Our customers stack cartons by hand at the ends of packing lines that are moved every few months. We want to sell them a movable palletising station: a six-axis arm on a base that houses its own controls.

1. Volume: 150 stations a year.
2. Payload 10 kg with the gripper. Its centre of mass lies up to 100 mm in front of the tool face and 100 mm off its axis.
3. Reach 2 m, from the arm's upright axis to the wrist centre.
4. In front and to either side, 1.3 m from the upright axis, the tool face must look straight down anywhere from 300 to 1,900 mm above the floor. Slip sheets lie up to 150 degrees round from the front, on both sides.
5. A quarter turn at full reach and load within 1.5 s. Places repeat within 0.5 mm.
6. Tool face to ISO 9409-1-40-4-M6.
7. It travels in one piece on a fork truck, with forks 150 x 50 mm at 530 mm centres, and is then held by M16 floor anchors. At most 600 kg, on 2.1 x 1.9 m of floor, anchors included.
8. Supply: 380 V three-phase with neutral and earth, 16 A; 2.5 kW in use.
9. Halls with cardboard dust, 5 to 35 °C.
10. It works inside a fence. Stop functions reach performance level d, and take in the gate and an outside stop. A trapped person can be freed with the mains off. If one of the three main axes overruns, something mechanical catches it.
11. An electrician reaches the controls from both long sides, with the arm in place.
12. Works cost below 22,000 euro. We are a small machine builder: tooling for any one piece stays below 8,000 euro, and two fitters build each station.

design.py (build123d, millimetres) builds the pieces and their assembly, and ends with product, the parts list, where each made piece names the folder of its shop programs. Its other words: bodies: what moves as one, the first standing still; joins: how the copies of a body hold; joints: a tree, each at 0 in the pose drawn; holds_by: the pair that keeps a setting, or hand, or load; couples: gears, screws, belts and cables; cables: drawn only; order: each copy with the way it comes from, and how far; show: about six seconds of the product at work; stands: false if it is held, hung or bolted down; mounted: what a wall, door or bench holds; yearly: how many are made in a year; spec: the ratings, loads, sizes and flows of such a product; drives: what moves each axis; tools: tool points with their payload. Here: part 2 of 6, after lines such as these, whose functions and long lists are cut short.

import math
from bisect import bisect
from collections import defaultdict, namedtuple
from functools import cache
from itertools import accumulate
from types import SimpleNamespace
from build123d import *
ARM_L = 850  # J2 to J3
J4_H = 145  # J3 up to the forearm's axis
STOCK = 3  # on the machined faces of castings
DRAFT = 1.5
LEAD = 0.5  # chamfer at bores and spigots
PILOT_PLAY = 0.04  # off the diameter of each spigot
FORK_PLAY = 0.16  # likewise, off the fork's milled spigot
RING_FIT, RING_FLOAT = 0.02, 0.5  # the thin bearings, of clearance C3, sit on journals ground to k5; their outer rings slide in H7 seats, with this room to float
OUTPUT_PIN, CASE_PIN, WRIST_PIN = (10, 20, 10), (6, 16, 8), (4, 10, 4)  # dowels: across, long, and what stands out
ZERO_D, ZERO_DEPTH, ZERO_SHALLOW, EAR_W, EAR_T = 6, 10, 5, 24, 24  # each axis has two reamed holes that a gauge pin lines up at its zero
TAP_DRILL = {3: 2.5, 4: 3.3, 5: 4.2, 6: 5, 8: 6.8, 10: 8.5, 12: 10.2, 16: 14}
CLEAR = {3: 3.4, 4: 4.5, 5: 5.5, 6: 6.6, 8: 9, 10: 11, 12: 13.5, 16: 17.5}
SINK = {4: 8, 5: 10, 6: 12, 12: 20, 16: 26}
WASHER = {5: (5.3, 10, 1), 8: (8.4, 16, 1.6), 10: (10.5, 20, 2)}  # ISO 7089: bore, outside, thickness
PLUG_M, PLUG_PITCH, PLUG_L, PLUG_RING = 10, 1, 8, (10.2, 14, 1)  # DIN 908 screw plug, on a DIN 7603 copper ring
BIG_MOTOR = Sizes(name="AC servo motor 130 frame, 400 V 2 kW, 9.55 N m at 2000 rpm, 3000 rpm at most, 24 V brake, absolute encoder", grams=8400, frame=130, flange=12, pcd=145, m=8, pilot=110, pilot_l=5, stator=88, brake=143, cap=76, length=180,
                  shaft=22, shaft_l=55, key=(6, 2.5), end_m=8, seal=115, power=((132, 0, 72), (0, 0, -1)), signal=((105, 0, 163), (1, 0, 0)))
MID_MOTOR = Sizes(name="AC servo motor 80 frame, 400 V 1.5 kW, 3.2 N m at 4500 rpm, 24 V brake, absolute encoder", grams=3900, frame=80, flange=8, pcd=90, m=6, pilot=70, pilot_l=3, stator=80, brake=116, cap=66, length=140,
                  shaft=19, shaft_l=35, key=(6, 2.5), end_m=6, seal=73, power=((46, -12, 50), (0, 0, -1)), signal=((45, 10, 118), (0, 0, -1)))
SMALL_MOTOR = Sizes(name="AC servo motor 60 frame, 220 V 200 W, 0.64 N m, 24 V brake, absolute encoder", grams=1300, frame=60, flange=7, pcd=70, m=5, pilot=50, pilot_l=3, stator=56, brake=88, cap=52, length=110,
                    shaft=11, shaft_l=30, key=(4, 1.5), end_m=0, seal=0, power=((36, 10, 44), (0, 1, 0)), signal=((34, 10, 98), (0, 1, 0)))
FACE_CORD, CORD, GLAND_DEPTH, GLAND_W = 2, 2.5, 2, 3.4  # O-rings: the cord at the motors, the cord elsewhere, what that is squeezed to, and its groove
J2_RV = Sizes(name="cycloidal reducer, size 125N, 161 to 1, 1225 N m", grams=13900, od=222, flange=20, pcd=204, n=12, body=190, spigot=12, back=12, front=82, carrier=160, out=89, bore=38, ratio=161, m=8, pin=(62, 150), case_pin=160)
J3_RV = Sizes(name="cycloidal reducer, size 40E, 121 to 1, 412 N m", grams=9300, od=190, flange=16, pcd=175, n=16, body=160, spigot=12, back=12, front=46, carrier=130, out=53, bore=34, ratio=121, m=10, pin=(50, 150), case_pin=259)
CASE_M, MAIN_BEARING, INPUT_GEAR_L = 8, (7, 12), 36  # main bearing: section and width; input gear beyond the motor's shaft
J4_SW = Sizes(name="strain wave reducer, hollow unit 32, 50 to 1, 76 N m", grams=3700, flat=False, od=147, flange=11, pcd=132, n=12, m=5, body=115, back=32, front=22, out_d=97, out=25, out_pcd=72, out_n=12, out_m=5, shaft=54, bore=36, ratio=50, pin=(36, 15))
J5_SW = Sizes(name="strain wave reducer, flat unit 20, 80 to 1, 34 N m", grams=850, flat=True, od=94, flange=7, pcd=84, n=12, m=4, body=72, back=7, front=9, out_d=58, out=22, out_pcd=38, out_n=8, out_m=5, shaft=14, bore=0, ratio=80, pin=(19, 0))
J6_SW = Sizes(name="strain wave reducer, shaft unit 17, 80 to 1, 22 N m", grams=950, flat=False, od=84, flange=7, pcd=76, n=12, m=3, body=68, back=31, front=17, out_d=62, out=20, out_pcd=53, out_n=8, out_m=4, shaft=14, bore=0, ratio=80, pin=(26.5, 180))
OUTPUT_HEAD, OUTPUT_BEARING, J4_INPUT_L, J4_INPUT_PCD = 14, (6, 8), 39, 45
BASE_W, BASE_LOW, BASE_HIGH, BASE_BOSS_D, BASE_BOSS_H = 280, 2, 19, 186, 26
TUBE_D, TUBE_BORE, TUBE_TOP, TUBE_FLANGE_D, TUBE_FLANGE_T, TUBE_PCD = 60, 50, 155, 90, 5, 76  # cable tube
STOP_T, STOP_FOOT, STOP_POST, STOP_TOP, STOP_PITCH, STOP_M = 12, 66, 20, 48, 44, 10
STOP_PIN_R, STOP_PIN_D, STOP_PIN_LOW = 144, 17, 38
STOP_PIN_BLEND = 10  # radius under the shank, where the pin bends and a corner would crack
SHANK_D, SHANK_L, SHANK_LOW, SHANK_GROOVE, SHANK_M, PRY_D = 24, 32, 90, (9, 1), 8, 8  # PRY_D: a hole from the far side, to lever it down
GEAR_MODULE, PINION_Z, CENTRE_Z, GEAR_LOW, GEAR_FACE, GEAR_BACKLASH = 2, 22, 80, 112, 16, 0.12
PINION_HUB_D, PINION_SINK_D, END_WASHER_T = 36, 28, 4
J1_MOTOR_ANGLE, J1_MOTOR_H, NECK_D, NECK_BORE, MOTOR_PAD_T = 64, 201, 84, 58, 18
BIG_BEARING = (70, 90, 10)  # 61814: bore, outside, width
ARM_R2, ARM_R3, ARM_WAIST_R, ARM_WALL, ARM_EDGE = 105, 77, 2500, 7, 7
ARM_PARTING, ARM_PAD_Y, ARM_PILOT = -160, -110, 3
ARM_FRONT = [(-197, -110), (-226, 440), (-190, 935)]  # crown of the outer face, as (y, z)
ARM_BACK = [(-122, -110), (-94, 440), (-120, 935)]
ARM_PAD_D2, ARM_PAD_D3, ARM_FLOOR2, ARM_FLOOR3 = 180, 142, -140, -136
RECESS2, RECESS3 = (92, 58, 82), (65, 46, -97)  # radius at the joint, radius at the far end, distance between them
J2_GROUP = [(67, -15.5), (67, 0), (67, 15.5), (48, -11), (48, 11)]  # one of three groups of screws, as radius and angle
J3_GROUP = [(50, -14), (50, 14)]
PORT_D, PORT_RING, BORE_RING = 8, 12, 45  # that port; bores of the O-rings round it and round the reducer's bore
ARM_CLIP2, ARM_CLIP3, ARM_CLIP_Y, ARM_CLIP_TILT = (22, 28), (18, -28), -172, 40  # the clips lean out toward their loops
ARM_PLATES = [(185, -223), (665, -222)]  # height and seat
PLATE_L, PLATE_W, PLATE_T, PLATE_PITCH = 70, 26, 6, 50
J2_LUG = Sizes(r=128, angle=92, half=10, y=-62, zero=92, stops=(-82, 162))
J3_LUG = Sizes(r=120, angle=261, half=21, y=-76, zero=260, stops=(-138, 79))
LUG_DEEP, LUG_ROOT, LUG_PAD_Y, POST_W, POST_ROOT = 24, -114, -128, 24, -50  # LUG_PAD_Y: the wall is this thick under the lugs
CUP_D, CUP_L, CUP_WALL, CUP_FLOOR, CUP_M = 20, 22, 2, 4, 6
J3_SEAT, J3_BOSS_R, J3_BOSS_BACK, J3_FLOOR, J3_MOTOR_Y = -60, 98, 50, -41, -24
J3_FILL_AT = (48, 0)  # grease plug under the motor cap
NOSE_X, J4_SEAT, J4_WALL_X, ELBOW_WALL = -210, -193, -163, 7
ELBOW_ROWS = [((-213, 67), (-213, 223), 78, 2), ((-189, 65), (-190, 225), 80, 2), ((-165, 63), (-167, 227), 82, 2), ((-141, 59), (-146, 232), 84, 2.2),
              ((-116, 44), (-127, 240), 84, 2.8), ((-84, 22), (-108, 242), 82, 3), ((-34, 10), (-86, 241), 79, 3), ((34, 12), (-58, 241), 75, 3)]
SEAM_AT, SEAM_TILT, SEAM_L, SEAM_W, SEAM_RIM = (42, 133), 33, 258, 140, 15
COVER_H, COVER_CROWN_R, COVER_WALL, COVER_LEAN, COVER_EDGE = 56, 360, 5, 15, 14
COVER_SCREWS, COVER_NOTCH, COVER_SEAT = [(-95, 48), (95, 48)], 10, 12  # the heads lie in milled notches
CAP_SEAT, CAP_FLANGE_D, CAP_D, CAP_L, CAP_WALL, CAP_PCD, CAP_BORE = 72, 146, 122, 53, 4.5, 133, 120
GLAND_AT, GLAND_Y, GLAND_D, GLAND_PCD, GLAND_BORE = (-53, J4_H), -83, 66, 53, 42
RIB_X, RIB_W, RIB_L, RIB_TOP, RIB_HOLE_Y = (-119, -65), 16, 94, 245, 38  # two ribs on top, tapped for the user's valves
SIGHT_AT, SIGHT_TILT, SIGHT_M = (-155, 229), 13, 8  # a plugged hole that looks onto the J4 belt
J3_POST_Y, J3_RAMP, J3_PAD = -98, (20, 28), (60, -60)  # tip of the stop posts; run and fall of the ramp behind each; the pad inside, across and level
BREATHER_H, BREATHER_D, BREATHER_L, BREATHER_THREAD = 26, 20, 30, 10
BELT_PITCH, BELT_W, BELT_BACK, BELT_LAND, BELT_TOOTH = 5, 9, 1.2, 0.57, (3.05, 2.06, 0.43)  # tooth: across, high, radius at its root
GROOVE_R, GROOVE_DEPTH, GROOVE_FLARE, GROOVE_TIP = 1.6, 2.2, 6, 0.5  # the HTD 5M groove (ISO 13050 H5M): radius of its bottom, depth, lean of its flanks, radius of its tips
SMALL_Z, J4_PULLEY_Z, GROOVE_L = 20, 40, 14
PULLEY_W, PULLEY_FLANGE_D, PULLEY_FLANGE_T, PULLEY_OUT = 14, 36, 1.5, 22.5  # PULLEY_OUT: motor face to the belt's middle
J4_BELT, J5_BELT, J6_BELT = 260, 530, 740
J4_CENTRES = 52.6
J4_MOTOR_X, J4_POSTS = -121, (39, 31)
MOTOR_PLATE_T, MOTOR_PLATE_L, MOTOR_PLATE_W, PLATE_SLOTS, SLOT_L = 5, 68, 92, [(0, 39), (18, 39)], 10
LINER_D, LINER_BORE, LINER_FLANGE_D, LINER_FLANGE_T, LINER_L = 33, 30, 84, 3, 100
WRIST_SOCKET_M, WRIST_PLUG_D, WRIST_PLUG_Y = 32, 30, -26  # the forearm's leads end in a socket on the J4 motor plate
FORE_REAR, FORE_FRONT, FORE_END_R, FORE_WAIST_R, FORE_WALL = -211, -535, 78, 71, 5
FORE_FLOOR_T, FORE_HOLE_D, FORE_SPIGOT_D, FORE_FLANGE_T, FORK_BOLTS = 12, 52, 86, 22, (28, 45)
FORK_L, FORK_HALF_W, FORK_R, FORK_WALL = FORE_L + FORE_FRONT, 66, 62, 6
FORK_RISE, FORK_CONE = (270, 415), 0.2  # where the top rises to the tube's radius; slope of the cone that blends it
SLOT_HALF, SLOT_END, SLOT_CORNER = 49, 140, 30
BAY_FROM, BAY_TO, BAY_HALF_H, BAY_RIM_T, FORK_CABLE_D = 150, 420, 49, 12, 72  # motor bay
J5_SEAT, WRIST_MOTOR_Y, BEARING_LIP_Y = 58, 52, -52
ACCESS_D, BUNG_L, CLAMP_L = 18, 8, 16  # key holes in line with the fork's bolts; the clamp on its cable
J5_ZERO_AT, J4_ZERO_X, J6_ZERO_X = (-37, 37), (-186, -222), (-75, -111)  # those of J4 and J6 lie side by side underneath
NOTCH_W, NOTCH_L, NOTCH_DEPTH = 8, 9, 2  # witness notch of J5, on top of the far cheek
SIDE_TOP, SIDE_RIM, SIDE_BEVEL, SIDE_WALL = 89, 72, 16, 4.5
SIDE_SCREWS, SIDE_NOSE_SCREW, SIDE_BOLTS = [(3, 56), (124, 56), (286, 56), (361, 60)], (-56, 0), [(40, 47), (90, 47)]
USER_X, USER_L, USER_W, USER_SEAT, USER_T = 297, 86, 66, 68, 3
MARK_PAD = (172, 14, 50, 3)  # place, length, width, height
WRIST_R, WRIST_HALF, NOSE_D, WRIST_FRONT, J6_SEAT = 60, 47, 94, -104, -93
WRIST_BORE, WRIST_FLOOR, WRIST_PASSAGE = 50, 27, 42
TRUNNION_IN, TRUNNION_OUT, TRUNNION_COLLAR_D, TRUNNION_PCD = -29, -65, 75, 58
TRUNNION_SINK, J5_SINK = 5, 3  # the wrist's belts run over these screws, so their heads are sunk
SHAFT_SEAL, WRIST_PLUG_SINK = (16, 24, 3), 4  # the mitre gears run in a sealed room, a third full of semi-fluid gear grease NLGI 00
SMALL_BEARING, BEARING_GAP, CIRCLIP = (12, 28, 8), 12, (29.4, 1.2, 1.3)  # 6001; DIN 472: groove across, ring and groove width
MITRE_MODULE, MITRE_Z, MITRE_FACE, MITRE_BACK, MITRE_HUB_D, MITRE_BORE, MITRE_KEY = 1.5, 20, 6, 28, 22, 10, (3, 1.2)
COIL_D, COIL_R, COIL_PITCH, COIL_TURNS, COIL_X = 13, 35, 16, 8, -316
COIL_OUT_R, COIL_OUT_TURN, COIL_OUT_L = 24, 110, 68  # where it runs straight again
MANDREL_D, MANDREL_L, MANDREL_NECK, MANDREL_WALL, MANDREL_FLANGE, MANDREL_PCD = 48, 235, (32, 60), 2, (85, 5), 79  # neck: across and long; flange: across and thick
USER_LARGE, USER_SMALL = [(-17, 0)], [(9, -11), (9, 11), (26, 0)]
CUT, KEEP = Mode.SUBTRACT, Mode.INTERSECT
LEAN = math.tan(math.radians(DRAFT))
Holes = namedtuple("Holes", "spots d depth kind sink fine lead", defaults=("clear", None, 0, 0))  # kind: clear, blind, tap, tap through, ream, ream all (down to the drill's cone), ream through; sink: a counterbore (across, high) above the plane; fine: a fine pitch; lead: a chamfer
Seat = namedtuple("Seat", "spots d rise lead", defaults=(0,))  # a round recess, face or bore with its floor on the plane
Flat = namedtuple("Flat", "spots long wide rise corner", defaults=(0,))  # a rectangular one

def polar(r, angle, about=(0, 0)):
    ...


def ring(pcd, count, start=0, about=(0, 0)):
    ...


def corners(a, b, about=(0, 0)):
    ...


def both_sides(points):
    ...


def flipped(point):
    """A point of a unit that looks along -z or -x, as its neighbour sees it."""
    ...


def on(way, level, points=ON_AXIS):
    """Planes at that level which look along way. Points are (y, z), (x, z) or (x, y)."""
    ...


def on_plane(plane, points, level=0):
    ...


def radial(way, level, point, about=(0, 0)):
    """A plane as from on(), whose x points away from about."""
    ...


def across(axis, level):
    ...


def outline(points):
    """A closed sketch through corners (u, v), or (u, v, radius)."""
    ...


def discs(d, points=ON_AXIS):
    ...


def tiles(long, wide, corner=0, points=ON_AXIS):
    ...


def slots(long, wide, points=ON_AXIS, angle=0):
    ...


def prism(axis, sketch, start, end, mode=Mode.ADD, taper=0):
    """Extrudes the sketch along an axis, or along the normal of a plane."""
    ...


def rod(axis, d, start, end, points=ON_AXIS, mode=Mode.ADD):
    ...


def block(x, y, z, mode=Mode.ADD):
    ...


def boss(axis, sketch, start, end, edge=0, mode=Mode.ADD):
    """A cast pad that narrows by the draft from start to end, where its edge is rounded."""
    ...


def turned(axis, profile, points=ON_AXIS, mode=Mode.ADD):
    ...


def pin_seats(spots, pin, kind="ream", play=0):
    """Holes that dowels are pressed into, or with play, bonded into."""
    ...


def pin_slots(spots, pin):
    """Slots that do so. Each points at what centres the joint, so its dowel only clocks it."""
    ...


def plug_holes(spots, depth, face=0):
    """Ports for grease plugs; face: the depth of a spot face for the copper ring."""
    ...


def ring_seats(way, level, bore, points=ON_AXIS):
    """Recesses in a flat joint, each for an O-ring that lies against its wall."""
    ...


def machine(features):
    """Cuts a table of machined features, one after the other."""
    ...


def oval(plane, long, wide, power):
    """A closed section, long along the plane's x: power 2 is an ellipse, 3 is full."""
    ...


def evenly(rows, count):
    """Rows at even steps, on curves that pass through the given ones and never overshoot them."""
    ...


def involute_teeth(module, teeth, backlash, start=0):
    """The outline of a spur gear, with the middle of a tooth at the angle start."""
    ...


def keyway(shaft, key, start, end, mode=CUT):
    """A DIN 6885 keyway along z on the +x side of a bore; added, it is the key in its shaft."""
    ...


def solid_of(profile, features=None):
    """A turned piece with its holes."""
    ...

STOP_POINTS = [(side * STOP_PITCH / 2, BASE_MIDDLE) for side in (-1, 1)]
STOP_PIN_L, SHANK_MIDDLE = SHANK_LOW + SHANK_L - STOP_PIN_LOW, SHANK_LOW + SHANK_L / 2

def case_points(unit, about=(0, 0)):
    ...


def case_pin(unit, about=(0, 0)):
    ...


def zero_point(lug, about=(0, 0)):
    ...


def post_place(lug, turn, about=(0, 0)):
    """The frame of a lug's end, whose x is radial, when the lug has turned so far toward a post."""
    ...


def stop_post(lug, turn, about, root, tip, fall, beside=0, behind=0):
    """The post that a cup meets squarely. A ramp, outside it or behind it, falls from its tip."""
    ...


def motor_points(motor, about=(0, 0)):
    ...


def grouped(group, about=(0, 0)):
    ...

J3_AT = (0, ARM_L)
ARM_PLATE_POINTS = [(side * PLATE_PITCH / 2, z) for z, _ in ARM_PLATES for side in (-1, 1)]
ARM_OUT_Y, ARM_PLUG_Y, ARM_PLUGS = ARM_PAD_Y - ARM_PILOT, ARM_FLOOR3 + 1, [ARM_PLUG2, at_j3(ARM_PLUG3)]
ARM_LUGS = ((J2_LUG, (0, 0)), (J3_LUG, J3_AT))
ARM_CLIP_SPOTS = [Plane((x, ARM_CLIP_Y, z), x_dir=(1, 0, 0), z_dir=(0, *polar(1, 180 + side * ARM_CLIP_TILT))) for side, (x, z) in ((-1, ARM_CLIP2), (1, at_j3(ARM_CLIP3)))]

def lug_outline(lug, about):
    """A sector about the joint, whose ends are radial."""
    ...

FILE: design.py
def cup_spots(lug, about):
    """On the drafted ends of a lug."""
    level, spots = lug.y - CUP_D / 2 - 1, []
    for side in (-1, 1):
        angle = lug.angle + side * lug.half
        x, z = polar((LUG_ROOT - level) * LEAN, angle + side * 90, polar(lug.r, angle, about))
        u, v = polar(1, angle + side * 90)
        spots.append(Plane((x, level, z), z_dir=(u, LEAN, v)))
    return spots


ARM_CUTS = {
    "fixture holes": Holes(on("+Y", ARM_BACK[1][0], ARM_PLATE_POINTS), TAP_DRILL[5], 20),  # in line with the plate screws
    "J2 face": Seat(on("+Y", ARM_PAD_Y), J2_RV.body + 6, STOCK + 5),
    "J3 face": Seat(on("+Y", ARM_PAD_Y, [J3_AT]), ARM_PAD_D3 + 4, STOCK + 5),
    "J2 pilot": Seat(on("+Y", ARM_OUT_Y), J2_RV.carrier, ARM_PILOT, LEAD),
    "J3 pilot": Seat(on("+Y", ARM_OUT_Y, [J3_AT]), J3_RV.carrier, ARM_PILOT, LEAD),
    "J2 screws": Holes(on("-Y", ARM_FLOOR2 + 2, grouped(J2_GROUP)), CLEAR[8], ARM_OUT_Y - ARM_FLOOR2 - 2, sink=(WASHER[8][1] + 1, 3)),
    "J3 screws": Holes(on("-Y", ARM_FLOOR3 + 2, grouped(J3_GROUP, J3_AT)), CLEAR[10], ARM_OUT_Y - ARM_FLOOR3 - 2, sink=(WASHER[10][1] + 1, 3)),
    "bore seals": ring_seats("+Y", ARM_OUT_Y, BORE_RING, [(0, 0), J3_AT]),
    "port seals": ring_seats("+Y", ARM_OUT_Y, PORT_RING, ARM_PLUGS),
    "grease plugs": plug_holes(on("-Y", ARM_PLUG_Y, ARM_PLUGS), ARM_OUT_Y - GLAND_DEPTH - ARM_PLUG_Y, ARM_PLUG_Y - ARM_FLOOR2 + 1),
    "carrier pins": pin_slots([radial("+Y", ARM_OUT_Y, polar(*u.pin, about), about) for u, about in ((J2_RV, (0, 0)), (J3_RV, J3_AT))], OUTPUT_PIN),
    "zero holes": Holes([on("+Y", lug.y, [zero_point(lug, about)])[0] for lug, about in ARM_LUGS], ZERO_D, ZERO_DEPTH, "ream"),
    "cup screws": Holes([spot for lug in ARM_LUGS for spot in cup_spots(*lug)], CUP_M, 10, "tap"),
    "clip screws": Holes(ARM_CLIP_SPOTS, 6, 12, "tap"),
    "plate seats": Flat([on("-Y", y, [(0, z)])[0] for z, y in ARM_PLATES], PLATE_L + 10, PLATE_W + 10, STOCK, 10),
    "plate screws": Holes([spot for z, y in ARM_PLATES for spot in on("-Y", y, [(-PLATE_PITCH / 2, z), (PLATE_PITCH / 2, z)])], 5, 14, "tap through"),
}


def arm_outline(inset):
    """Two round ends and a waisted flank that is tangent to both."""
    r2, r3, waist = ARM_R2 - inset, ARM_R3 - inset, ARM_WAIST_R + inset
    z = ((waist + r2) ** 2 - (waist + r3) ** 2 + ARM_L ** 2) / (2 * ARM_L)
    centre = Vector(math.sqrt((waist + r2) ** 2 - z ** 2), z)
    low, high = centre.normalized() * r2, Vector(J3_AT) + (centre - Vector(J3_AT)).normalized() * r3
    with BuildSketch() as shape:
        with BuildLine():
            for side in (-1, 1):
                ThreePointArc((side * low.X, low.Y), (side * (centre.X - waist), z), (side * high.X, high.Y))
            ThreePointArc((-low.X, low.Y), (0, -r2), low)
            ThreePointArc((-high.X, high.Y), (0, ARM_L + r3), high)
        make_face()
    return shape.sketch


@cache
def arm_body(inset=0):
    front, back = [(y + inset, z) for y, z in ARM_FRONT], [(y - inset, z) for y, z in ARM_BACK]
    with BuildPart() as body:
        for end in (-240, -80):
            prism("Y", arm_outline(inset), ARM_PARTING, end, taper=DRAFT)
        with BuildSketch(Plane.YZ):
            with BuildLine():
                ThreePointArc(*front)
                ThreePointArc(*back)
                Line(front[0], back[0])
                Line(front[2], back[2])
            make_face()
        extrude(amount=2 * ARM_R2, both=True, mode=KEEP)
        crowned = body.faces().filter_by(GeomType.CYLINDER)
        fillet([edge for face in crowned for edge in face.edges()], ARM_EDGE)
    return body.part


def recess_outline(recess, about):
    big, small, reach = recess
    angle, way = math.degrees(math.asin((big - small) / abs(reach))), math.copysign(1, reach)
    far = (about[0], about[1] + reach)
    with BuildSketch() as shape:
        with BuildLine():
            ThreePointArc(polar(big, way * angle, about), polar(big, -way * 90, about), polar(big, 180 - way * angle, about))
            ThreePointArc(polar(small, way * angle, far), polar(small, way * 90, far), polar(small, 180 - way * angle, far))
            for turn in (way * angle, 180 - way * angle):
                Line(polar(big, turn, about), polar(small, turn, far))
        make_face()
    return shape.sketch


@cache
def arm_outside():
    with BuildPart() as body:
        add(arm_body())
        boss("Y", discs(ARM_PAD_D2), ARM_PAD_Y - 20, ARM_PAD_Y + STOCK)
        boss("Y", discs(ARM_PAD_D3, [J3_AT]), ARM_PAD_Y - 20, ARM_PAD_Y + STOCK)
        for lug, about in ARM_LUGS:
            boss("Y", lug_outline(lug, about), LUG_ROOT, lug.y)
        for z, y in ARM_PLATES:
            boss("Y", slots(PLATE_L + 2, PLATE_W + 2, [(0, z)]), y + 7, y - 2)
    return body.part


@cache
def arm_room():
    with BuildPart() as room:
        add(arm_body(ARM_WALL))
        block((-ARM_R2, ARM_R2), (ARM_FLOOR2, ARM_PAD_Y + 20), (-ARM_R2, ARM_PAD_D2 / 2), CUT)
        block((-ARM_R2, ARM_R2), (ARM_FLOOR3, ARM_PAD_Y + 20), (ARM_L - ARM_PAD_D3 / 2, ARM_L + ARM_R3), CUT)
        for span in ((0, J2_LUG.r + LUG_DEEP), (ARM_L - J3_LUG.r - LUG_DEEP, ARM_L)):
            block((-ARM_R2, ARM_R2), (LUG_PAD_Y, ARM_PAD_Y + 20), span, CUT)
        for spot in ARM_CLIP_SPOTS:
            with BuildPart(mode=CUT):
                boss("Y", slots(30, 18, [(spot.origin.X, spot.origin.Z - math.copysign(7, spot.z_dir.Z))], 90), ARM_FLOOR3 + 2, ARM_CLIP_Y - 7)
                split(bisect_by=spot, keep=Keep.BOTTOM)
        prism("Y", recess_outline(RECESS2, (0, 0)), ARM_CLIP_Y - 8, -230)
        prism("Y", recess_outline(RECESS3, J3_AT), ARM_CLIP_Y - 8, -230)
    return room.part


def make_lower_arm():
    with BuildPart() as arm:
        add(arm_outside())
        add(arm_room(), mode=CUT)
        machine(ARM_CUTS)
    return arm.part


# ---------------------------------------------------------------- Elbow
J4_AT = (0, J4_H)
SEAM = Plane((SEAM_AT[0], 0, SEAM_AT[1]), x_dir=(-math.sin(math.radians(SEAM_TILT)), 0, math.cos(math.radians(SEAM_TILT))), z_dir=(math.cos(math.radians(SEAM_TILT)), 0, math.sin(math.radians(SEAM_TILT))))
COVER_POINTS = both_sides(COVER_SCREWS)
J3_POST_POINTS = [tuple((post_place(J3_LUG, -stop) * Pos(J3_LUG.r, 0, math.copysign(CUP_L + POST_W / 2, -stop))).position)[::2] for stop in J3_LUG.stops]
SIGHT = Plane((SIGHT_AT[0], 0, SIGHT_AT[1]), x_dir=(0, 1, 0), z_dir=Vector(0, 0, 1).rotate(Axis.Y, -SIGHT_TILT))
ELBOW_CUTS = {
    "J3 face": Seat(on("-Y", J3_SEAT), J3_RV.od + 8, 26),
    "J3 pilot": Seat(on("-Y", J3_SEAT + J3_RV.spigot + 3), J3_RV.body, J3_RV.spigot + 3, 1),
    "J3 motor pilot": Seat(on("-Y", J3_MOTOR_Y + STOCK), MID_MOTOR.pilot, J3_MOTOR_Y + STOCK - J3_FLOOR + 1),
    "J3 case screws": Holes(on("-Y", J3_SEAT, case_points(J3_RV)), CASE_M, 18, "tap"),
    "J3 case pin": pin_slots([radial("-Y", J3_SEAT, case_pin(J3_RV))], CASE_PIN),
    "J3 zero hole": Holes(on("-Y", -EAR_T, [zero_point(J3_LUG)]), ZERO_D, EAR_T, "ream through"),
    "J4 zero hole": Holes(on("-Z", J4_H - FORE_END_R - 3, [(J4_ZERO_X[0], 0)]), ZERO_D, ZERO_SHALLOW + 1, "ream all"),
    "rib screws": Holes(on("+Z", RIB_TOP, both_sides([(x, RIB_HOLE_Y) for x in RIB_X])), 5, 8, "tap"),
    "sight hole": Holes([SIGHT.offset(2)], SIGHT_M, ELBOW_WALL + 4, "tap through"),
    "fitting face": Seat(on("-Y", GLAND_Y, [GLAND_AT]), GLAND_D + 8, STOCK),
    "fitting bore": Seat(on("-Y", GLAND_Y + 16, [GLAND_AT]), GLAND_BORE, 16, LEAD),
    "fitting screws": Holes(on("-Y", GLAND_Y, ring(GLAND_PCD, 4, 45, GLAND_AT)), 4, 16, "tap through"),
    "cap face": Seat(on("+Y", CAP_SEAT), CAP_FLANGE_D + 4, 10),
    "J3 motor face": Seat(on("+Y", J3_MOTOR_Y), 114, STOCK),
    "J3 motor screws": Holes(on("+Y", J3_MOTOR_Y, motor_points(MID_MOTOR)), 6, 10, "tap"),
    "J3 fill plug": plug_holes(on("+Y", J3_MOTOR_Y, [J3_FILL_AT]), J3_MOTOR_Y - J3_FLOOR),
    "cap screws": Holes(on("+Y", CAP_SEAT, ring(CAP_PCD, 4, 45)), 4, 9, "tap"),
    "nose": Seat(on("-X", NOSE_X, [J4_AT]), 2 * FORE_END_R + 6, STOCK + 1),
    "J4 flange recess": Seat(on("-X", J4_SEAT, [J4_AT]), J4_SW.od + 1, J4_SEAT - NOSE_X),
    "J4 pilot": Seat(on("-X", J4_WALL_X + 1, [J4_AT]), J4_SW.body, J4_WALL_X + 1 - J4_SEAT, LEAD),
    "J4 case screws": Holes(on("-X", J4_SEAT, case_points(J4_SW, J4_AT)), 5, 11, "tap"),
    "cover face": Flat([SEAM], SEAM_L + 12, SEAM_W + 12, STOCK + 1),
    "cover screws": Holes(on_plane(SEAM, COVER_POINTS), 4, 9, "tap"),
}


def elbow_sections(inset):
    """Sections that fan out from the round nose to the slanted back."""
    low, high = [SEAM.from_local_coords((end * SEAM_L / 2, 0, STOCK)) for end in (-1, 1)]
    rows = [(*a, *b, half, power) for a, b, half, power in ELBOW_ROWS] + [(low.X, low.Z, high.X, high.Z, SEAM_W / 2, 3)]
    sections = []
    for x0, z0, x1, z1, half, power in evenly(rows, 22):
        low, high = Vector(x0, 0, z0), Vector(x1, 0, z1)
        plane = Plane((low + high) / 2, x_dir=high - low, z_dir=(high - low).cross(Vector(0, -1, 0)))
        sections.append(oval(plane, (high - low).length - 2 * inset, 2 * (half - inset), power))
    return sections


@cache
def elbow_outside():
    with BuildPart() as body:
        loft(elbow_sections(0))
        turned("Y", [(0, J3_SEAT - STOCK), (J3_BOSS_R - 1, J3_SEAT - STOCK), (J3_BOSS_R + 0.5, 0), (J3_BOSS_R - 1, J3_BOSS_BACK, 14), (0, J3_BOSS_BACK)])
        boss("Y", discs(CAP_FLANGE_D + 2), J3_BOSS_BACK - 10, CAP_SEAT + STOCK)
        boss("Y", discs(GLAND_D + 4, [GLAND_AT]), -60, GLAND_Y - STOCK)
        for stop in J3_LUG.stops:
            stop_post(J3_LUG, -stop, (0, 0), POST_ROOT, J3_POST_Y, behind=J3_RAMP[0], fall=J3_RAMP[1])
        boss("Y", slots(2 * EAR_W, EAR_W, [polar(J3_LUG.r - EAR_W / 2, J3_LUG.zero)], J3_LUG.zero), 0, -EAR_T, 2)
        for x in RIB_X:
            boss("Z", tiles(RIB_W, RIB_L, 6, [(x, 0)]), RIB_TOP - 26, RIB_TOP, 2)
        turned("Y", [(0, J3_SEAT - 30), (J3_RV.body / 2 - STOCK, J3_SEAT - 30), (J3_RV.body / 2 - STOCK - 1.5, J3_FLOOR, 5), (0, J3_FLOOR)], mode=CUT)
    return body.part


@cache
def elbow_room():
    """The motor room, with its openings at the nose, the back and the far side"""
    with BuildPart() as room:
        loft(elbow_sections(ELBOW_WALL))
        rod("Y", 2 * (J3_BOSS_R - 10), J3_MOTOR_Y, J3_BOSS_BACK - 9)
        block((NOSE_X - 10, J4_WALL_X), (-100, 100), (0, 260), CUT)
        prism(SEAM, tiles(2 * SEAM_L, 2 * SEAM_W), -13, 10, CUT)
        rod("Y", 2 * (J3_BOSS_R + 8), -100, J3_SEAT + ELBOW_WALL, mode=CUT)
        rod("Y", 2 * (J3_BOSS_R + 2), -100, J3_MOTOR_Y + STOCK, mode=CUT)
        rod("Y", J3_PAD[0], -100, J3_PAD[1], J3_POST_POINTS, CUT)
        rod("Y", CAP_FLANGE_D + 16, CAP_SEAT - 16, 100, mode=CUT)
        rod("Y", GLAND_D + 4, -100, GLAND_Y + 14, [GLAND_AT], CUT)
        rod("X", J4_SW.body - 2 * STOCK, NOSE_X - STOCK - 1, J4_WALL_X + 2, [J4_AT])
        rod("Y", CAP_BORE, 10, CAP_SEAT + 12)
        rod("Y", MID_MOTOR.pilot - 2 * STOCK, J3_FLOOR, 0)
        extrude(oval(SEAM.offset(-15), SEAM_L - 2 * SEAM_RIM - 14, SEAM_W - 2 * SEAM_RIM, 3), amount=16 + STOCK, dir=SEAM.z_dir)
        prism("X", tiles(SMALL_MOTOR.frame + 8, SMALL_MOTOR.frame + 5, 9, [(0, J4_H + J4_CENTRES)]), J4_MOTOR_X + 60, 10)
        prism("X", tiles(2 * SMALL_MOTOR.power[0][0] + 14, 26, 5, [(0, J4_H + J4_CENTRES)]), J4_MOTOR_X + 60, 20)
    return room.part


def make_elbow_housing():
    with BuildPart() as housing:
        add(elbow_outside())
        add(elbow_room(), mode=CUT)
        machine(ELBOW_CUTS)
    return housing.part


REAR_COVER_CUTS = {
    "rim": Flat(on("-Z", 0), SEAM_L + 12, SEAM_W + 12, STOCK),
    "screws": Holes(on("+Z", COVER_SEAT, COVER_POINTS), CLEAR[4], COVER_SEAT),
}


def dome(inset, low):
    """A leaning flank that is capped by a sphere."""
    with BuildPart() as body:
        loft([oval(Plane.XY.offset(z), SEAM_L - 2 * (inset + lean), SEAM_W - 2 * (inset + lean), 3) for z, lean in ((low, -0.3), (COVER_H / 2, COVER_LEAN / 3), (COVER_H + 2, COVER_LEAN + 6))])
        with Locations((0, 0, COVER_H - COVER_CROWN_R)):
            Sphere(COVER_CROWN_R - inset, rotation=(90, 0, 0), mode=KEEP)
        fillet(body.faces().filter_by(GeomType.SPHERE).edges(), COVER_EDGE - inset)
    return body.part


def cover_notches(wide):
    """Each screw's head lies in a notch that is open to the flank."""
    return [slots(wide + 20, wide, [(x, y + math.copysign(10, y))], 90) for x, y in COVER_POINTS]


@cache
def rear_cover_room():
    with BuildPart() as room:
        add(dome(COVER_WALL + 0.5, -STOCK - 1))
        for notch in cover_notches(COVER_NOTCH + 10):
            boss("Z", notch, COVER_H, -STOCK - 2, mode=CUT)
    return room.part


def make_rear_cover():
    with BuildPart() as cover:
        add(dome(0, -STOCK))
        add(rear_cover_room(), mode=CUT)
        for notch in cover_notches(COVER_NOTCH):
            prism("Z", notch, COVER_SEAT, COVER_H, CUT)
        machine(REAR_COVER_CUTS)
    return cover.part


CAP_CUTS = {
    "rim": Seat(on("-Z", 0), CAP_FLANGE_D + 20, STOCK),
    "screws": Holes(on("+Z", 5, ring(CAP_PCD, 4, 45)), CLEAR[4], 5, sink=(SINK[4], 3)),
    "breather": Holes(on("+X", CAP_D / 2, [(0, BREATHER_H)]), PLUG_M, BREATHER_THREAD + 1, "tap through"),
}


@cache
def motor_cap_casting():
    r, lean = CAP_D / 2, CAP_L * LEAN
    with BuildPart() as body:
        turned("Z", [(r - CAP_WALL + 0.5, -STOCK), (CAP_FLANGE_D / 2, -STOCK), (CAP_FLANGE_D / 2 - 0.3, 6, 1.5), (r, 6, 1), (r - lean, CAP_L, 9), (0, CAP_L), (0, CAP_L - CAP_WALL), (r - lean - CAP_WALL + 0.3, CAP_L - CAP_WALL, 4.5)])
        boss("X", discs(2 * PLUG_M, [(0, BREATHER_H)]), r - CAP_WALL + 2, r - BREATHER_THREAD - 1)
    return body.part


def make_motor_cap():
    with BuildPart() as cap:
        add(motor_cap_casting())
        machine(CAP_CUTS)
    return cap.part


# ---------------------------------------------------------------- Forearm tube, on the J4 axis
FORE_OUT_X = J4_SEAT - J4_SW.out
FORE_FLOOR_X = FORE_OUT_X - FORE_FLOOR_T
FORK_POINTS = corners(*FORK_BOLTS)
FORK_PIN = [(0, -55)]
FORE_TURNED = {
    "rear face": Seat(on("+X", FORE_REAR), 2 * FORE_END_R + 6, STOCK),
    "relief": Seat(on("+X", FORE_OUT_X + 2), J4_SW.body + 3, FORE_REAR - FORE_OUT_X - 2),
    "output pilot": Seat(on("+X", FORE_OUT_X), J4_SW.out_d, 2, LEAD),
    "cable bore": Seat(on("+X", FORE_FLOOR_X - STOCK), FORE_HOLE_D, FORE_FLOOR_T + STOCK),
    "screw seat": Seat(on("-X", FORE_FLOOR_X), LINER_FLANGE_D + 2, STOCK),
    "front face": Seat(on("-X", FORE_FRONT), 2 * FORE_END_R + 6, STOCK),
    "fork pilot": Seat(on("-X", FORE_FRONT + FORE_FLANGE_T + 4), FORE_SPIGOT_D, FORE_FLANGE_T + 4, LEAD),
}
FORE_CUTS = {
    "output screws": Holes(on("+X", FORE_OUT_X, ring(J4_SW.out_pcd, J4_SW.out_n)), CLEAR[5], FORE_FLOOR_T),
    "output pin": pin_slots([radial("+X", FORE_OUT_X, flipped(polar(*J4_SW.pin)))], WRIST_PIN),
    "zero hole": Holes(on("-Z", -FORE_END_R, [(J4_ZERO_X[1], 0)]), ZERO_D, ZERO_SHALLOW + 1, "ream all"),
    "fork screws": Holes(on("-X", FORE_FRONT, FORK_POINTS), 8, FORE_FLANGE_T + 2, "tap through"),
    "fork pin": pin_seats(on("-X", FORE_FRONT, FORK_PIN), CASE_PIN),
}


@cache
def forearm_outside():
    rear, front = FORE_REAR + STOCK, FORE_FRONT - STOCK
    with BuildPart() as body:
        with BuildSketch(Plane.XY):
            with BuildLine():
                ThreePointArc((rear, FORE_END_R), ((rear + front) / 2, FORE_WAIST_R), (front, FORE_END_R))
                Polyline((front, FORE_END_R), (front, 0), (rear, 0), (rear, FORE_END_R))
            make_face()
        revolve(axis=Axis.X)
    return body.part


@cache
def forearm_room():
    floor, flange, r = FORE_FLOOR_X - 2, FORE_FRONT + FORE_FLANGE_T, FORE_END_R - FORE_WALL - 3
    mouth, hole = FORE_SPIGOT_D / 2 - STOCK, FORE_HOLE_D / 2 - STOCK
    with BuildPart() as room:
        with BuildSketch(Plane.XY) as half:
            with BuildLine():
                ThreePointArc((floor, r), ((floor + flange) / 2, FORE_WAIST_R - FORE_WALL), (flange, r))
                Polyline((flange, r), (flange, mouth), (FORE_FRONT - STOCK, mouth), (FORE_FRONT - STOCK, 0), (FORE_REAR + STOCK, 0), (FORE_REAR + STOCK, hole), (floor, hole), (floor, r))
            make_face()
            fillet(half.vertices().group_by(Axis.Y)[-1], 6)
        revolve(axis=Axis.X)
    return room.part


def make_forearm():
    with BuildPart() as tube:
        add(forearm_outside())
        add(forearm_room(), mode=CUT)
        machine(FORE_TURNED)
        machine(FORE_CUTS)
    return tube.part


# ---------------------------------------------------------------- Fork and side covers
J5_MOTOR_X, J6_MOTOR_X = [(belt - SMALL_Z * BELT_PITCH) / 2 for belt in (J5_BELT, J6_BELT)]
SIDE_POINTS, SIDE_BOLT_POINTS = both_sides(SIDE_SCREWS) + [SIDE_NOSE_SCREW], both_sides(SIDE_BOLTS)
USER_POINTS = corners(USER_L / 2 - 6, USER_W / 2 - 6, (USER_X, 0))
FORK_SPIGOT_L = 4
MANDREL_POINTS, COIL_OUT = ring(MANDREL_PCD, 4, 45), (COIL_OUT_R, 0)


def plate_points(motor_x):
    return [(motor_x + x, z) for x, z in both_sides(PLATE_SLOTS)]

def cheek_cuts(way, side, motor_x, name):
    return {
        f"{name} side": Flat(on(way, side * FORK_HALF_W, [((FORK_L - FORK_R) / 2, 0)]), FORK_L + FORK_R + 20, 2 * FORE_END_R, 14),
        f"{name} motor seat": Flat(on(way, side * WRIST_MOTOR_Y, [(motor_x, 0)]), SMALL_MOTOR.frame + 12, MOTOR_PLATE_W + 4, FORK_HALF_W - WRIST_MOTOR_Y, 6),
        f"{name} motor screws": Holes(on(way, side * WRIST_MOTOR_Y, plate_points(motor_x)), 5, BAY_RIM_T, "tap through"),
        f"{name} cover screws": Holes(on(way, side * FORK_HALF_W, SIDE_POINTS), 4, 8, "tap"),
        f"{name} cover bolts": Holes(on(way, side * FORK_HALF_W, SIDE_BOLT_POINTS), 5, 10, "tap"),
    }


FORK_CUTS = {
    **cheek_cuts("+Y", 1, J5_MOTOR_X, "far"),
    "J5 flange recess": Seat(on("+Y", J5_SEAT), J5_SW.od + 2, FORK_HALF_W - J5_SEAT),
    "J5 pilot": Seat(on("+Y", SLOT_HALF - 1), J5_SW.body, J5_SEAT - SLOT_HALF + 1, LEAD),
    "J5 case screws": Holes(on("+Y", J5_SEAT, case_points(J5_SW)), 4, J5_SEAT - SLOT_HALF, "tap through"),
    **cheek_cuts("-Y", -1, J6_MOTOR_X, "near"),
    "bearing seat": Seat(on("-Y", BEARING_LIP_Y + RING_FLOAT), BIG_BEARING[1], FORK_HALF_W + BEARING_LIP_Y + RING_FLOAT, LEAD),
    "bearing lip": Seat(on("-Y", 1 - SLOT_HALF), BIG_BEARING[1] - 5, 1 - SLOT_HALF - BEARING_LIP_Y),
    "bolt seat": Seat(on("-X", BAY_TO), 124, 4),
    "tube bolts": Holes(on("+X", FORK_L, FORK_POINTS), CLEAR[8], FORK_L - BAY_TO),
    "tube pin": pin_slots([radial("+X", FORK_L, *FORK_PIN)], CASE_PIN),
    "mandrel screws": Holes(on("+X", FORK_L + FORK_SPIGOT_L, MANDREL_POINTS), 3, 8, "tap"),
    "key holes": Holes(on("-X", SLOT_END - 10, FORK_POINTS), ACCESS_D, BAY_FROM - SLOT_END + 11),
    "zero hole": Holes(on("-Y", -FORK_HALF_W, [J5_ZERO_AT]), ZERO_D, FORK_HALF_W - SLOT_HALF, "ream through"),
    "witness notch": Flat(on("+Z", FORK_R - NOTCH_DEPTH, [(0, SLOT_HALF)]), NOTCH_W, 2 * NOTCH_L, NOTCH_DEPTH + 1, 3),
    "user face": Flat(on("+Z", USER_SEAT, [(USER_X, 0)]), USER_L + 6, USER_W + 6, STOCK + 4, 6),
    "user window": Flat(on("+Z", FORK_R - FORK_WALL - 1, [(USER_X, 0)]), USER_L - 14, USER_W - 24, USER_SEAT - FORK_R + FORK_WALL + 1, 7),
    "user screws": Holes(on("+Z", USER_SEAT, USER_POINTS), 4, USER_SEAT - FORK_R + FORK_WALL, "tap through"),
}


def fork_side(inset, end):
    """The fork as seen from the side."""
    r, high = FORK_R - inset, FORE_END_R + 1 - inset
    with BuildSketch() as shape:
        with BuildLine():
            ThreePointArc((0, r), (-r, 0), (0, -r))
            Polyline((0, -r), (FORK_RISE[0], -r), (FORK_RISE[1], -high), (end, -high), (end, high), (FORK_RISE[1], high), (FORK_RISE[0], r), (0, r))
        make_face()
    return shape.sketch


def blend_cone(inset=0):
    """Trims the back of the fork and its covers to the forearm's circle."""
    turned("X", [(0, -100), (FORE_END_R - inset + FORK_CONE * (FORK_L + 100), -100), (FORE_END_R - inset - FORK_CONE * 20, FORK_L + 20), (0, FORK_L + 20)], mode=KEEP)


@cache
def fork_outside():
    half = FORK_HALF_W + STOCK
    with BuildPart() as body:
        prism("Y", fork_side(0, FORK_L + FORK_SPIGOT_L + 2), -half, half)
        blend_cone()
        boss("Z", tiles(USER_L + 4, USER_W + 4, 6, [(USER_X, 0)]), FORK_R - 2, USER_SEAT + STOCK)
        boss("Z", tiles(*MARK_PAD[1:3], 3, [(MARK_PAD[0], 0)]), FORK_R - 2, FORK_R + MARK_PAD[3], 1)
        slot = outline([(-100, -SLOT_HALF), (SLOT_END, -SLOT_HALF, SLOT_CORNER), (SLOT_END, SLOT_HALF, SLOT_CORNER), (-100, SLOT_HALF)])
        for end in (-FORK_R - 4, FORK_R + 4):
            prism("Z", slot, 0, end, CUT, -1)
    return body.part


@cache
def fork_room():
    """Motor bay, open to both sides and to the forearm"""
    half = FORK_HALF_W + STOCK
    with BuildPart() as room:
        prism("Y", fork_side(FORK_WALL, BAY_TO - 2), BAY_RIM_T + 2 - FORK_HALF_W, FORK_HALF_W - BAY_RIM_T - 2)
        blend_cone(FORK_WALL)
        block((-100, BAY_FROM), (-half, half), (-100, 100), CUT)
        prism("Y", outline([(BAY_FROM, -BAY_HALF_H, 10), (BAY_TO - 50, -BAY_HALF_H), (BAY_TO - 2, -38, 8), (BAY_TO - 2, 38, 8), (BAY_TO - 50, BAY_HALF_H), (BAY_FROM, BAY_HALF_H, 10)]), -half, half)
        for side, motor_x in ((1, J5_MOTOR_X), (-1, J6_MOTOR_X)):
            ledges = tiles(44, 40, 5, both_sides([(motor_x + PLATE_SLOTS[1][0] / 2, SMALL_MOTOR.frame / 2 + 23)]))
            prism("Y", ledges, side * (WRIST_MOTOR_Y - BAY_RIM_T), side * (WRIST_MOTOR_Y + STOCK), CUT)
        rod("X", FORK_CABLE_D, BAY_TO - 4, FORK_L + FORK_SPIGOT_L + 2)
    return room.part


def make_fork():
    spigot = (FORE_SPIGOT_D - FORK_PLAY) / 2
    with BuildPart() as fork:
        add(fork_outside())
        add(fork_room(), mode=CUT)
        end = FORK_L + FORK_SPIGOT_L
        turned("X", [(0, end), (spigot - LEAD, end), (spigot, end - LEAD), (spigot, FORK_L), (90, FORK_L), (90, end + 5), (0, end + 5)], mode=CUT)
        machine(FORK_CUTS)
    return fork.part


SIDE_SEAT, SIDE_BOLT_SEAT = SIDE_RIM - 1, SIDE_TOP - 10
SIDE_CUTS = {
    "rim": Flat(on("+Y", -FORK_HALF_W, [((FORK_L - FORK_R) / 2, 0)]), FORK_L + FORK_R + 20, 2 * FORE_END_R, STOCK),
    "screws": Holes(on("-Y", -SIDE_SEAT, SIDE_POINTS), CLEAR[4], SIDE_SEAT - FORK_HALF_W, sink=(SINK[4], SIDE_TOP - SIDE_SEAT)),
    "bolts": Holes(on("-Y", -SIDE_BOLT_SEAT, SIDE_BOLT_POINTS), CLEAR[5], SIDE_BOLT_SEAT - FORK_HALF_W, sink=(SINK[6], SIDE_TOP - SIDE_BOLT_SEAT + 1)),
}


@cache
def side_cover_outside():
    steps = ((STOCK - FORK_HALF_W, 0), (-SIDE_RIM, 0.4), (-SIDE_TOP + 4, SIDE_BEVEL / 2), (-SIDE_TOP, SIDE_BEVEL))
    with BuildPart() as body:
        loft([across("Y", y) * fork_side(inset, FORK_L - 1 - inset / 4) for y, inset in steps], ruled=True)
        blend_cone()
    return body.part


@cache
def side_cover_room():
    low, rim = STOCK - FORK_HALF_W, FORK_R - BAY_HALF_H
    steps = ((low + 1, rim - 1), (-SIDE_RIM - 6, rim + 1), (SIDE_WALL - SIDE_TOP, SIDE_BEVEL + 4))
    with BuildPart() as room:
        loft([across("Y", y) * fork_side(inset, BAY_TO + 3 - inset / 4) for y, inset in steps], ruled=True)
        blend_cone(SIDE_WALL + 1)
        for point in SIDE_BOLT_POINTS:
            boss("Y", discs(18, [point]), -SIDE_TOP, low + 2, mode=CUT)
        for point in both_sides(SIDE_SCREWS[-1:]):
            boss("Y", discs(15, [point]), -SIDE_TOP, low + 2, mode=CUT)
    return room.part


@cache
def make_side_cover():
    with BuildPart() as cover:
        add(side_cover_outside())
        add(side_cover_room(), mode=CUT)
        machine(SIDE_CUTS)
    return cover.part


# ---------------------------------------------------------------- Wrist body
J5_OUT_Y = J5_SEAT - J5_SW.out
WRIST_CUTS = {
    "far face": Seat(on("+Y", WRIST_HALF), 2 * WRIST_R + 6, STOCK + 1),
    "output pilot": Seat(on("+Y", J5_OUT_Y), J5_SW.out_d, WRIST_HALF - J5_OUT_Y, LEAD),
    "output screws": Holes(on("+Y", J5_OUT_Y, ring(J5_SW.out_pcd, J5_SW.out_n, 22.5)), CLEAR[5], J5_OUT_Y - WRIST_FLOOR),
    "output pin": pin_slots([radial("+Y", J5_OUT_Y, polar(*J5_SW.pin))], WRIST_PIN),
    "near face": Seat(on("-Y", -WRIST_HALF), 2 * WRIST_R + 6, STOCK + 1),
    "trunnion bore": Seat(on("-Y", WRIST_FLOOR), WRIST_BORE, WRIST_HALF + WRIST_FLOOR, LEAD),
    "trunnion screws": Holes(on("-Y", -WRIST_HALF, ring(TRUNNION_PCD, 6, 30)), 4, 10, "tap"),
    "J5 zero hole": Holes(on("-Y", -WRIST_HALF, [J5_ZERO_AT]), ZERO_D, ZERO_DEPTH, "ream"),
    "J6 zero hole": Holes(on("-Z", -NOSE_D / 2, [(J6_ZERO_X[0], 0)]), ZERO_D, ZERO_SHALLOW, "ream"),
    **{f"{port} plug": plug_holes(on(way, side * (WRIST_R - WRIST_PLUG_SINK)), WRIST_R - WRIST_PLUG_SINK - WRIST_BORE / 2 + 1, WRIST_PLUG_SINK + 1) for port, way, side in (("fill", "+Z", 1), ("drain", "-Z", -1))},
    "nose": Seat(on("-X", WRIST_FRONT), NOSE_D + 6, STOCK),
    "J6 flange recess": Seat(on("-X", J6_SEAT), J6_SW.od + 1, J6_SEAT - WRIST_FRONT),
    "J6 pilot": Seat(on("-X", J6_SEAT + J6_SW.back + 1), J6_SW.body, J6_SW.back + 1, LEAD),
    "J6 case screws": Holes(on("-X", J6_SEAT, case_points(J6_SW)), 3, 8, "tap"),
}


@cache
def wrist_outside():
    half = WRIST_HALF + 2
    with BuildPart() as body:
        turned("Y", [(0, -half), (WRIST_R, -half, 5), (WRIST_R, half, 5), (0, half)])
        turned("X", [(0, WRIST_FRONT - STOCK), (NOSE_D / 2, WRIST_FRONT - STOCK), (NOSE_D / 2 - 0.5, -20), (0, -20)])
    return body.part


@cache
def wrist_room():
    with BuildPart() as room:
        rod("Y", WRIST_BORE - 2 * STOCK, -WRIST_HALF - STOCK, WRIST_FLOOR - 2)
        rod("X", J6_SW.body - 2 * STOCK, WRIST_FRONT - STOCK, J6_SEAT + J6_SW.back - 1)
        rod("X", WRIST_PASSAGE, J6_SEAT, 0)
    return room.part


def make_wrist_body():
    with BuildPart() as wrist:
        add(wrist_outside())
        add(wrist_room(), mode=CUT)
        machine(WRIST_CUTS)
    return wrist.part


# ---------------------------------------------------------------- Small made pieces of the arm
def stop_points():
    return [(-STOP_FOOT / 2, BASE_LOW, 2), (STOP_FOOT / 2, BASE_LOW, 2), (STOP_FOOT / 2, BASE_HIGH, 2), (STOP_POST / 2, BASE_HIGH, 6),
            (STOP_POST / 2, STOP_TOP, 2), (-STOP_POST / 2, STOP_TOP, 2), (-STOP_POST / 2, BASE_HIGH, 6), (-STOP_FOOT / 2, BASE_HIGH, 2)]


STOP_HOLES = Holes(on("+Z", STOP_T, STOP_POINTS), CLEAR[STOP_M], STOP_T)


def make_stop_block():
    with BuildPart() as stop:
        prism("Z", outline(stop_points()), 0, STOP_T)
        machine({"screws": STOP_HOLES})
    return stop.part


SHANK_GROOVE_AT = [SHANK_MIDDLE - STOP_PIN_LOW + side * SHANK_GROOVE[0] / 2 for side in (-1, 1)]


def stop_pin_profile(stock=0):
    """stock: on the diameter of the shank, before it is ground."""
    r, shank, step = STOP_PIN_D / 2, (SHANK_D - PILOT_PLAY + stock) / 2, STOP_PIN_L - SHANK_L
    return [(0, 0), (r - 1, 0), (r, 1), (r, step - 4, STOP_PIN_BLEND), (shank, step), (shank, STOP_PIN_L - 1), (shank - 1, STOP_PIN_L), (0, STOP_PIN_L)]


def make_stop_pin():
    with BuildPart() as pin:
        turned("Z", stop_pin_profile())
        turned("Z", [(r, z) for r, ends in ((SHANK_D / 2 - SHANK_GROOVE[1], SHANK_GROOVE_AT), (SHANK_D, SHANK_GROOVE_AT[::-1])) for z in ends], mode=CUT)
    return pin.part


CUP = [(CLEAR[CUP_M] / 2, 0), (CUP_D / 2, 0), (CUP_D / 2, CUP_L), (CUP_D / 2 - CUP_WALL, CUP_L), (CUP_D / 2 - CUP_WALL, CUP_FLOOR), (CLEAR[CUP_M] / 2, CUP_FLOOR)]


@cache
def make_crush_cup():
    return solid_of(CUP)


def tube_profile():
    r, bore, low = (TUBE_D - PILOT_PLAY) / 2, TUBE_BORE / 2, BASE_LOW - TUBE_FLANGE_T
    return [(bore + 2, low), (TUBE_FLANGE_D / 2, low), (TUBE_FLANGE_D / 2, BASE_LOW), (r, BASE_LOW), (r, TUBE_TOP - 3), (r - 1, TUBE_TOP), (bore + 2, TUBE_TOP), (bore, TUBE_TOP - 2), (bore, low + 2)]


TUBE_HOLES = Holes(on("-Z", BASE_LOW - TUBE_FLANGE_T, ring(TUBE_PCD, 4, 45)), CLEAR[4], TUBE_FLANGE_T)


def make_cable_tube():
    return solid_of(tube_profile(), {"screws": TUBE_HOLES})


# The pinion is built in its motor's frame. Washer and end screw draw it against the shaft's shoulder.
PINION_TOP, PINION_SEAT = -BIG_MOTOR.pilot_l - 1, -BIG_MOTOR.shaft_l - 0.5
PINION_TEETH = (GEAR_LOW - 1 - J1_MOTOR_H, GEAR_LOW + GEAR_FACE + 1 - J1_MOTOR_H)


def pinion_profile(bore=BIG_MOTOR.shaft):
    (low, high), tip, hub = PINION_TEETH, GEAR_MODULE * (PINION_Z / 2 + 1), PINION_HUB_D / 2
    return [(PINION_SINK_D / 2, low), (tip, low), (tip, high), (hub, high), (hub, PINION_TOP - LEAD), (hub - LEAD, PINION_TOP),
            (bore / 2 + LEAD, PINION_TOP), (bore / 2, PINION_TOP - LEAD), (bore / 2, PINION_SEAT), (PINION_SINK_D / 2, PINION_SEAT)]


def make_pinion():
    with BuildPart() as pinion:
        turned("Z", pinion_profile())
        prism("Z", involute_teeth(GEAR_MODULE, PINION_Z, GEAR_BACKLASH), PINION_TEETH[0] - 1, 0, KEEP)
        keyway(BIG_MOTOR.shaft, BIG_MOTOR.key, PINION_SEAT, PINION_TOP)
    return pinion.part


def sleeve_profile(bore, outside, length):
    return [(bore / 2, 0), (outside / 2, 0), (outside / 2, length), (bore / 2, length)]


END_WASHER = sleeve_profile(CLEAR[BIG_MOTOR.end_m], PINION_SINK_D - 1, END_WASHER_T)


def make_end_washer():
    return solid_of(END_WASHER)


@cache
def make_arm_plate():
    with BuildPart() as plate:
        prism("Z", tiles(PLATE_L, PLATE_W, 8), 0, PLATE_T)
        rod("Z", CLEAR[5], 0, PLATE_T, [(-PLATE_PITCH / 2, 0), (PLATE_PITCH / 2, 0)], CUT)
    return plate.part


def pulley_r(teeth):
    return teeth * BELT_PITCH / (2 * math.pi) - BELT_LAND


def groove_flank(teeth, offset=0):
    """The upper half of a groove on +x: the centres of its tip and its bottom, and the ends of the tip's arc and of the flank, moved so far into the groove."""
    r, lean = pulley_r(teeth), math.radians(GROOVE_FLARE)
    bottom = (r - GROOVE_DEPTH + GROOVE_R, 0)
    angle = GROOVE_FLARE + math.degrees(math.asin((GROOVE_R + GROOVE_TIP - bottom[0] * math.sin(lean)) / (r - GROOVE_TIP)))
    tip = polar(r - GROOVE_TIP, angle)
    return tip, bottom, [polar(r + offset, angle), polar(GROOVE_TIP + offset, GROOVE_FLARE - 90, tip), polar(GROOVE_R - offset, GROOVE_FLARE + 90, bottom)]


def grooves(teeth):
    tip, bottom, (land, top, root) = groove_flank(teeth)
    clear = (pulley_r(teeth) + 1, land[1])
    with BuildSketch() as groove:
        with BuildLine():
            for side in (tuple, flipped):
                ThreePointArc(side(land), side(polar(GROOVE_TIP, -45, tip)), side(top))
                Line(side(top), side(root))
            ThreePointArc(root, polar(GROOVE_R, 180, bottom), flipped(root))
            Polyline(land, clear, flipped(clear), flipped(land))
        make_face()
    with BuildSketch() as shape:
        with PolarLocations(0, teeth, 180 / teeth):
            add(groove.sketch)
    return shape.sketch


# The J4 pulley seats on the reducer's input hub at z = 0.
J4_INPUT_X, J4_BELT_X = J4_SEAT + J4_INPUT_L, J4_MOTOR_X - PULLEY_OUT
J4_PULLEY_TOP = J4_BELT_X + PULLEY_W / 2 - J4_INPUT_X
J4_PULLEY_HOLES = Holes(on("+Z", J4_PULLEY_TOP, ring(J4_INPUT_PCD, 4, 45)), CLEAR[4], J4_PULLEY_TOP)


def j4_pulley_profile():
    r, pilot, bore = pulley_r(J4_PULLEY_Z), J4_SW.shaft / 2, J4_SW.bore / 2
    return [(pilot + LEAD, -3), (r, -3), (r, J4_PULLEY_TOP), (bore, J4_PULLEY_TOP), (bore, 0), (pilot, 0), (pilot, LEAD - 3)]


def make_j4_pulley():
    with BuildPart() as pulley:
        turned("Z", j4_pulley_profile())
        prism("Z", grooves(J4_PULLEY_Z), J4_PULLEY_TOP - GROOVE_L, J4_PULLEY_TOP, CUT)
        machine({"screws": J4_PULLEY_HOLES})
    return pulley.part


J4_PLATE_TAPS = Holes(on("+Z", 0, motor_points(SMALL_MOTOR, (0, J4_CENTRES))), SMALL_MOTOR.m, MOTOR_PLATE_T, "tap through")
WRIST_PLATE_TAPS = Holes(on("+Z", 0, motor_points(SMALL_MOTOR)), SMALL_MOTOR.m, MOTOR_PLATE_T, "tap through")


def make_j4_motor_plate():  # slides on its slots to tension the belt
    wide, high, narrow, top = J4_POSTS[0] + 8, J4_POSTS[1] + 11, SMALL_MOTOR.frame / 2 + 2, J4_CENTRES + SMALL_MOTOR.frame / 2
    half = [(wide, -high, 8), (wide, high, 5), (narrow, high + 8, 5), (narrow, top, 8)]
    with BuildPart() as plate:
        prism("Z", outline(half + [(-u, v, r) for u, v, r in half[::-1]]), -MOTOR_PLATE_T, 0)
        rod("Z", SMALL_MOTOR.pilot + 0.3, -MOTOR_PLATE_T, 0, [(0, J4_CENTRES)], CUT)
        rod("Z", WRIST_SOCKET_M + 0.5, -MOTOR_PLATE_T, 0, mode=CUT)
        prism("Z", slots(SLOT_L, CLEAR[5], corners(*J4_POSTS), 90), -MOTOR_PLATE_T, 0, CUT)
        machine({"motor": J4_PLATE_TAPS})
    return plate.part


@cache
def make_wrist_motor_plate():
    with BuildPart() as plate:
        prism("Z", tiles(MOTOR_PLATE_L, MOTOR_PLATE_W, 6), -MOTOR_PLATE_T, 0)
        rod("Z", SMALL_MOTOR.pilot + 0.3, -MOTOR_PLATE_T, 0, mode=CUT)
        prism("Z", slots(SLOT_L, CLEAR[5], both_sides(PLATE_SLOTS)), -MOTOR_PLATE_T, 0, CUT)
        machine({"motor": WRIST_PLATE_TAPS})
    return plate.part


def liner_profile():
    r, bore, pilot, low, end = LINER_D / 2, LINER_BORE / 2, (FORE_HOLE_D - PILOT_PLAY) / 2, -LINER_FLANGE_T, LINER_L - LINER_FLANGE_T
    return [(bore + 1.5, low), (LINER_FLANGE_D / 2, low), (LINER_FLANGE_D / 2, 0), (pilot, 0), (pilot, 4 - LEAD), (pilot - LEAD, 4), (r, 4), (r, end), (bore + LEAD, end), (bore, end - LEAD), (bore, low + 1.5)]


LINER_HOLES = Holes(on("-Z", -LINER_FLANGE_T, ring(J4_SW.out_pcd, J4_SW.out_n)), CLEAR[5], LINER_FLANGE_T)


def make_liner():  # keeps the cables off the spinning bore of J4
    return solid_of(liner_profile(), {"screws": LINER_HOLES})


def make_mandrel():
    """Carries the spiral cable, which leaves beside its neck through a slot in its flange"""
    r, neck, (flange_d, flange_t), wall = MANDREL_D / 2, MANDREL_NECK[0] / 2, MANDREL_FLANGE, MANDREL_WALL
    cone = MANDREL_NECK[1], MANDREL_NECK[1] + 3 * (r - neck)
    outside = [(flange_d / 2, 0), (flange_d / 2, flange_t), (neck, flange_t, 1), (neck, cone[0], 30), (r, cone[1], 30), (r, MANDREL_L, r / 2), (0, MANDREL_L)]
    inside = [(0, MANDREL_L - wall), (r - wall, MANDREL_L - wall, r / 2 - wall), (r - wall, cone[1], 30), (neck - wall, cone[0], 30), (neck - wall, 0)]
    with BuildPart() as mandrel:
        turned("Z", outside + inside)
        prism("Z", slots(flange_d / 2 + COIL_D + 1, COIL_D + 1, [(COIL_OUT_R + flange_d / 4, 0)]), 0, flange_t, CUT)
        rod("Z", CLEAR[3] + 0.2, 0, flange_t, MANDREL_POINTS, CUT)
    return mandrel.part


USER_THREADS = {"large": Holes(on("+Z", USER_T, USER_LARGE), 20.5, USER_T), "small": Holes(on("+Z", USER_T, USER_SMALL), 10.5, USER_T)}


def make_user_plate():
    with BuildPart() as plate:
        prism("Z", tiles(USER_L, USER_W, 5), 0, USER_T)
        rod("Z", CLEAR[4], 0, USER_T, [(x - USER_X, y) for x, y in USER_POINTS], CUT)
        machine(USER_THREADS)
    return plate.part


# Trunnion and cross shaft are built along z, outward from the wrist centre.
CROSS_BEARINGS = [SHAFT_SEAL[2] + 1 - TRUNNION_IN + k * (SMALL_BEARING[2] + BEARING_GAP) for k in (0, 1)]
TRUNNION_RING = (WRIST_HALF - TRUNNION_IN) / 2
CIRCLIP_AT = CROSS_BEARINGS[1] + SMALL_BEARING[2]
WRIST_BELT_Y = WRIST_MOTOR_Y + PULLEY_OUT
CROSS_PULLEY = (WRIST_BELT_Y - PULLEY_W / 2, WRIST_BELT_Y + PULLEY_W / 2)
MITRE_FRONT, MITRE_SCREW, COLLAR_D = MITRE_BACK - 12, MITRE_BACK - 6, SHAFT_SEAL[0]
TRUNNION_HOLES = Holes(on("+Z", -TRUNNION_OUT - TRUNNION_SINK, ring(TRUNNION_PCD, 6, 30)), CLEAR[4], -TRUNNION_OUT - TRUNNION_SINK - WRIST_HALF, sink=(SINK[4], TRUNNION_SINK))
CROSS_KEYS = [(MITRE_BORE, MITRE_KEY, MITRE_SCREW, 8), (SMALL_MOTOR.shaft, SMALL_MOTOR.key, WRIST_BELT_Y, 12)]  # shaft, key, middle, length
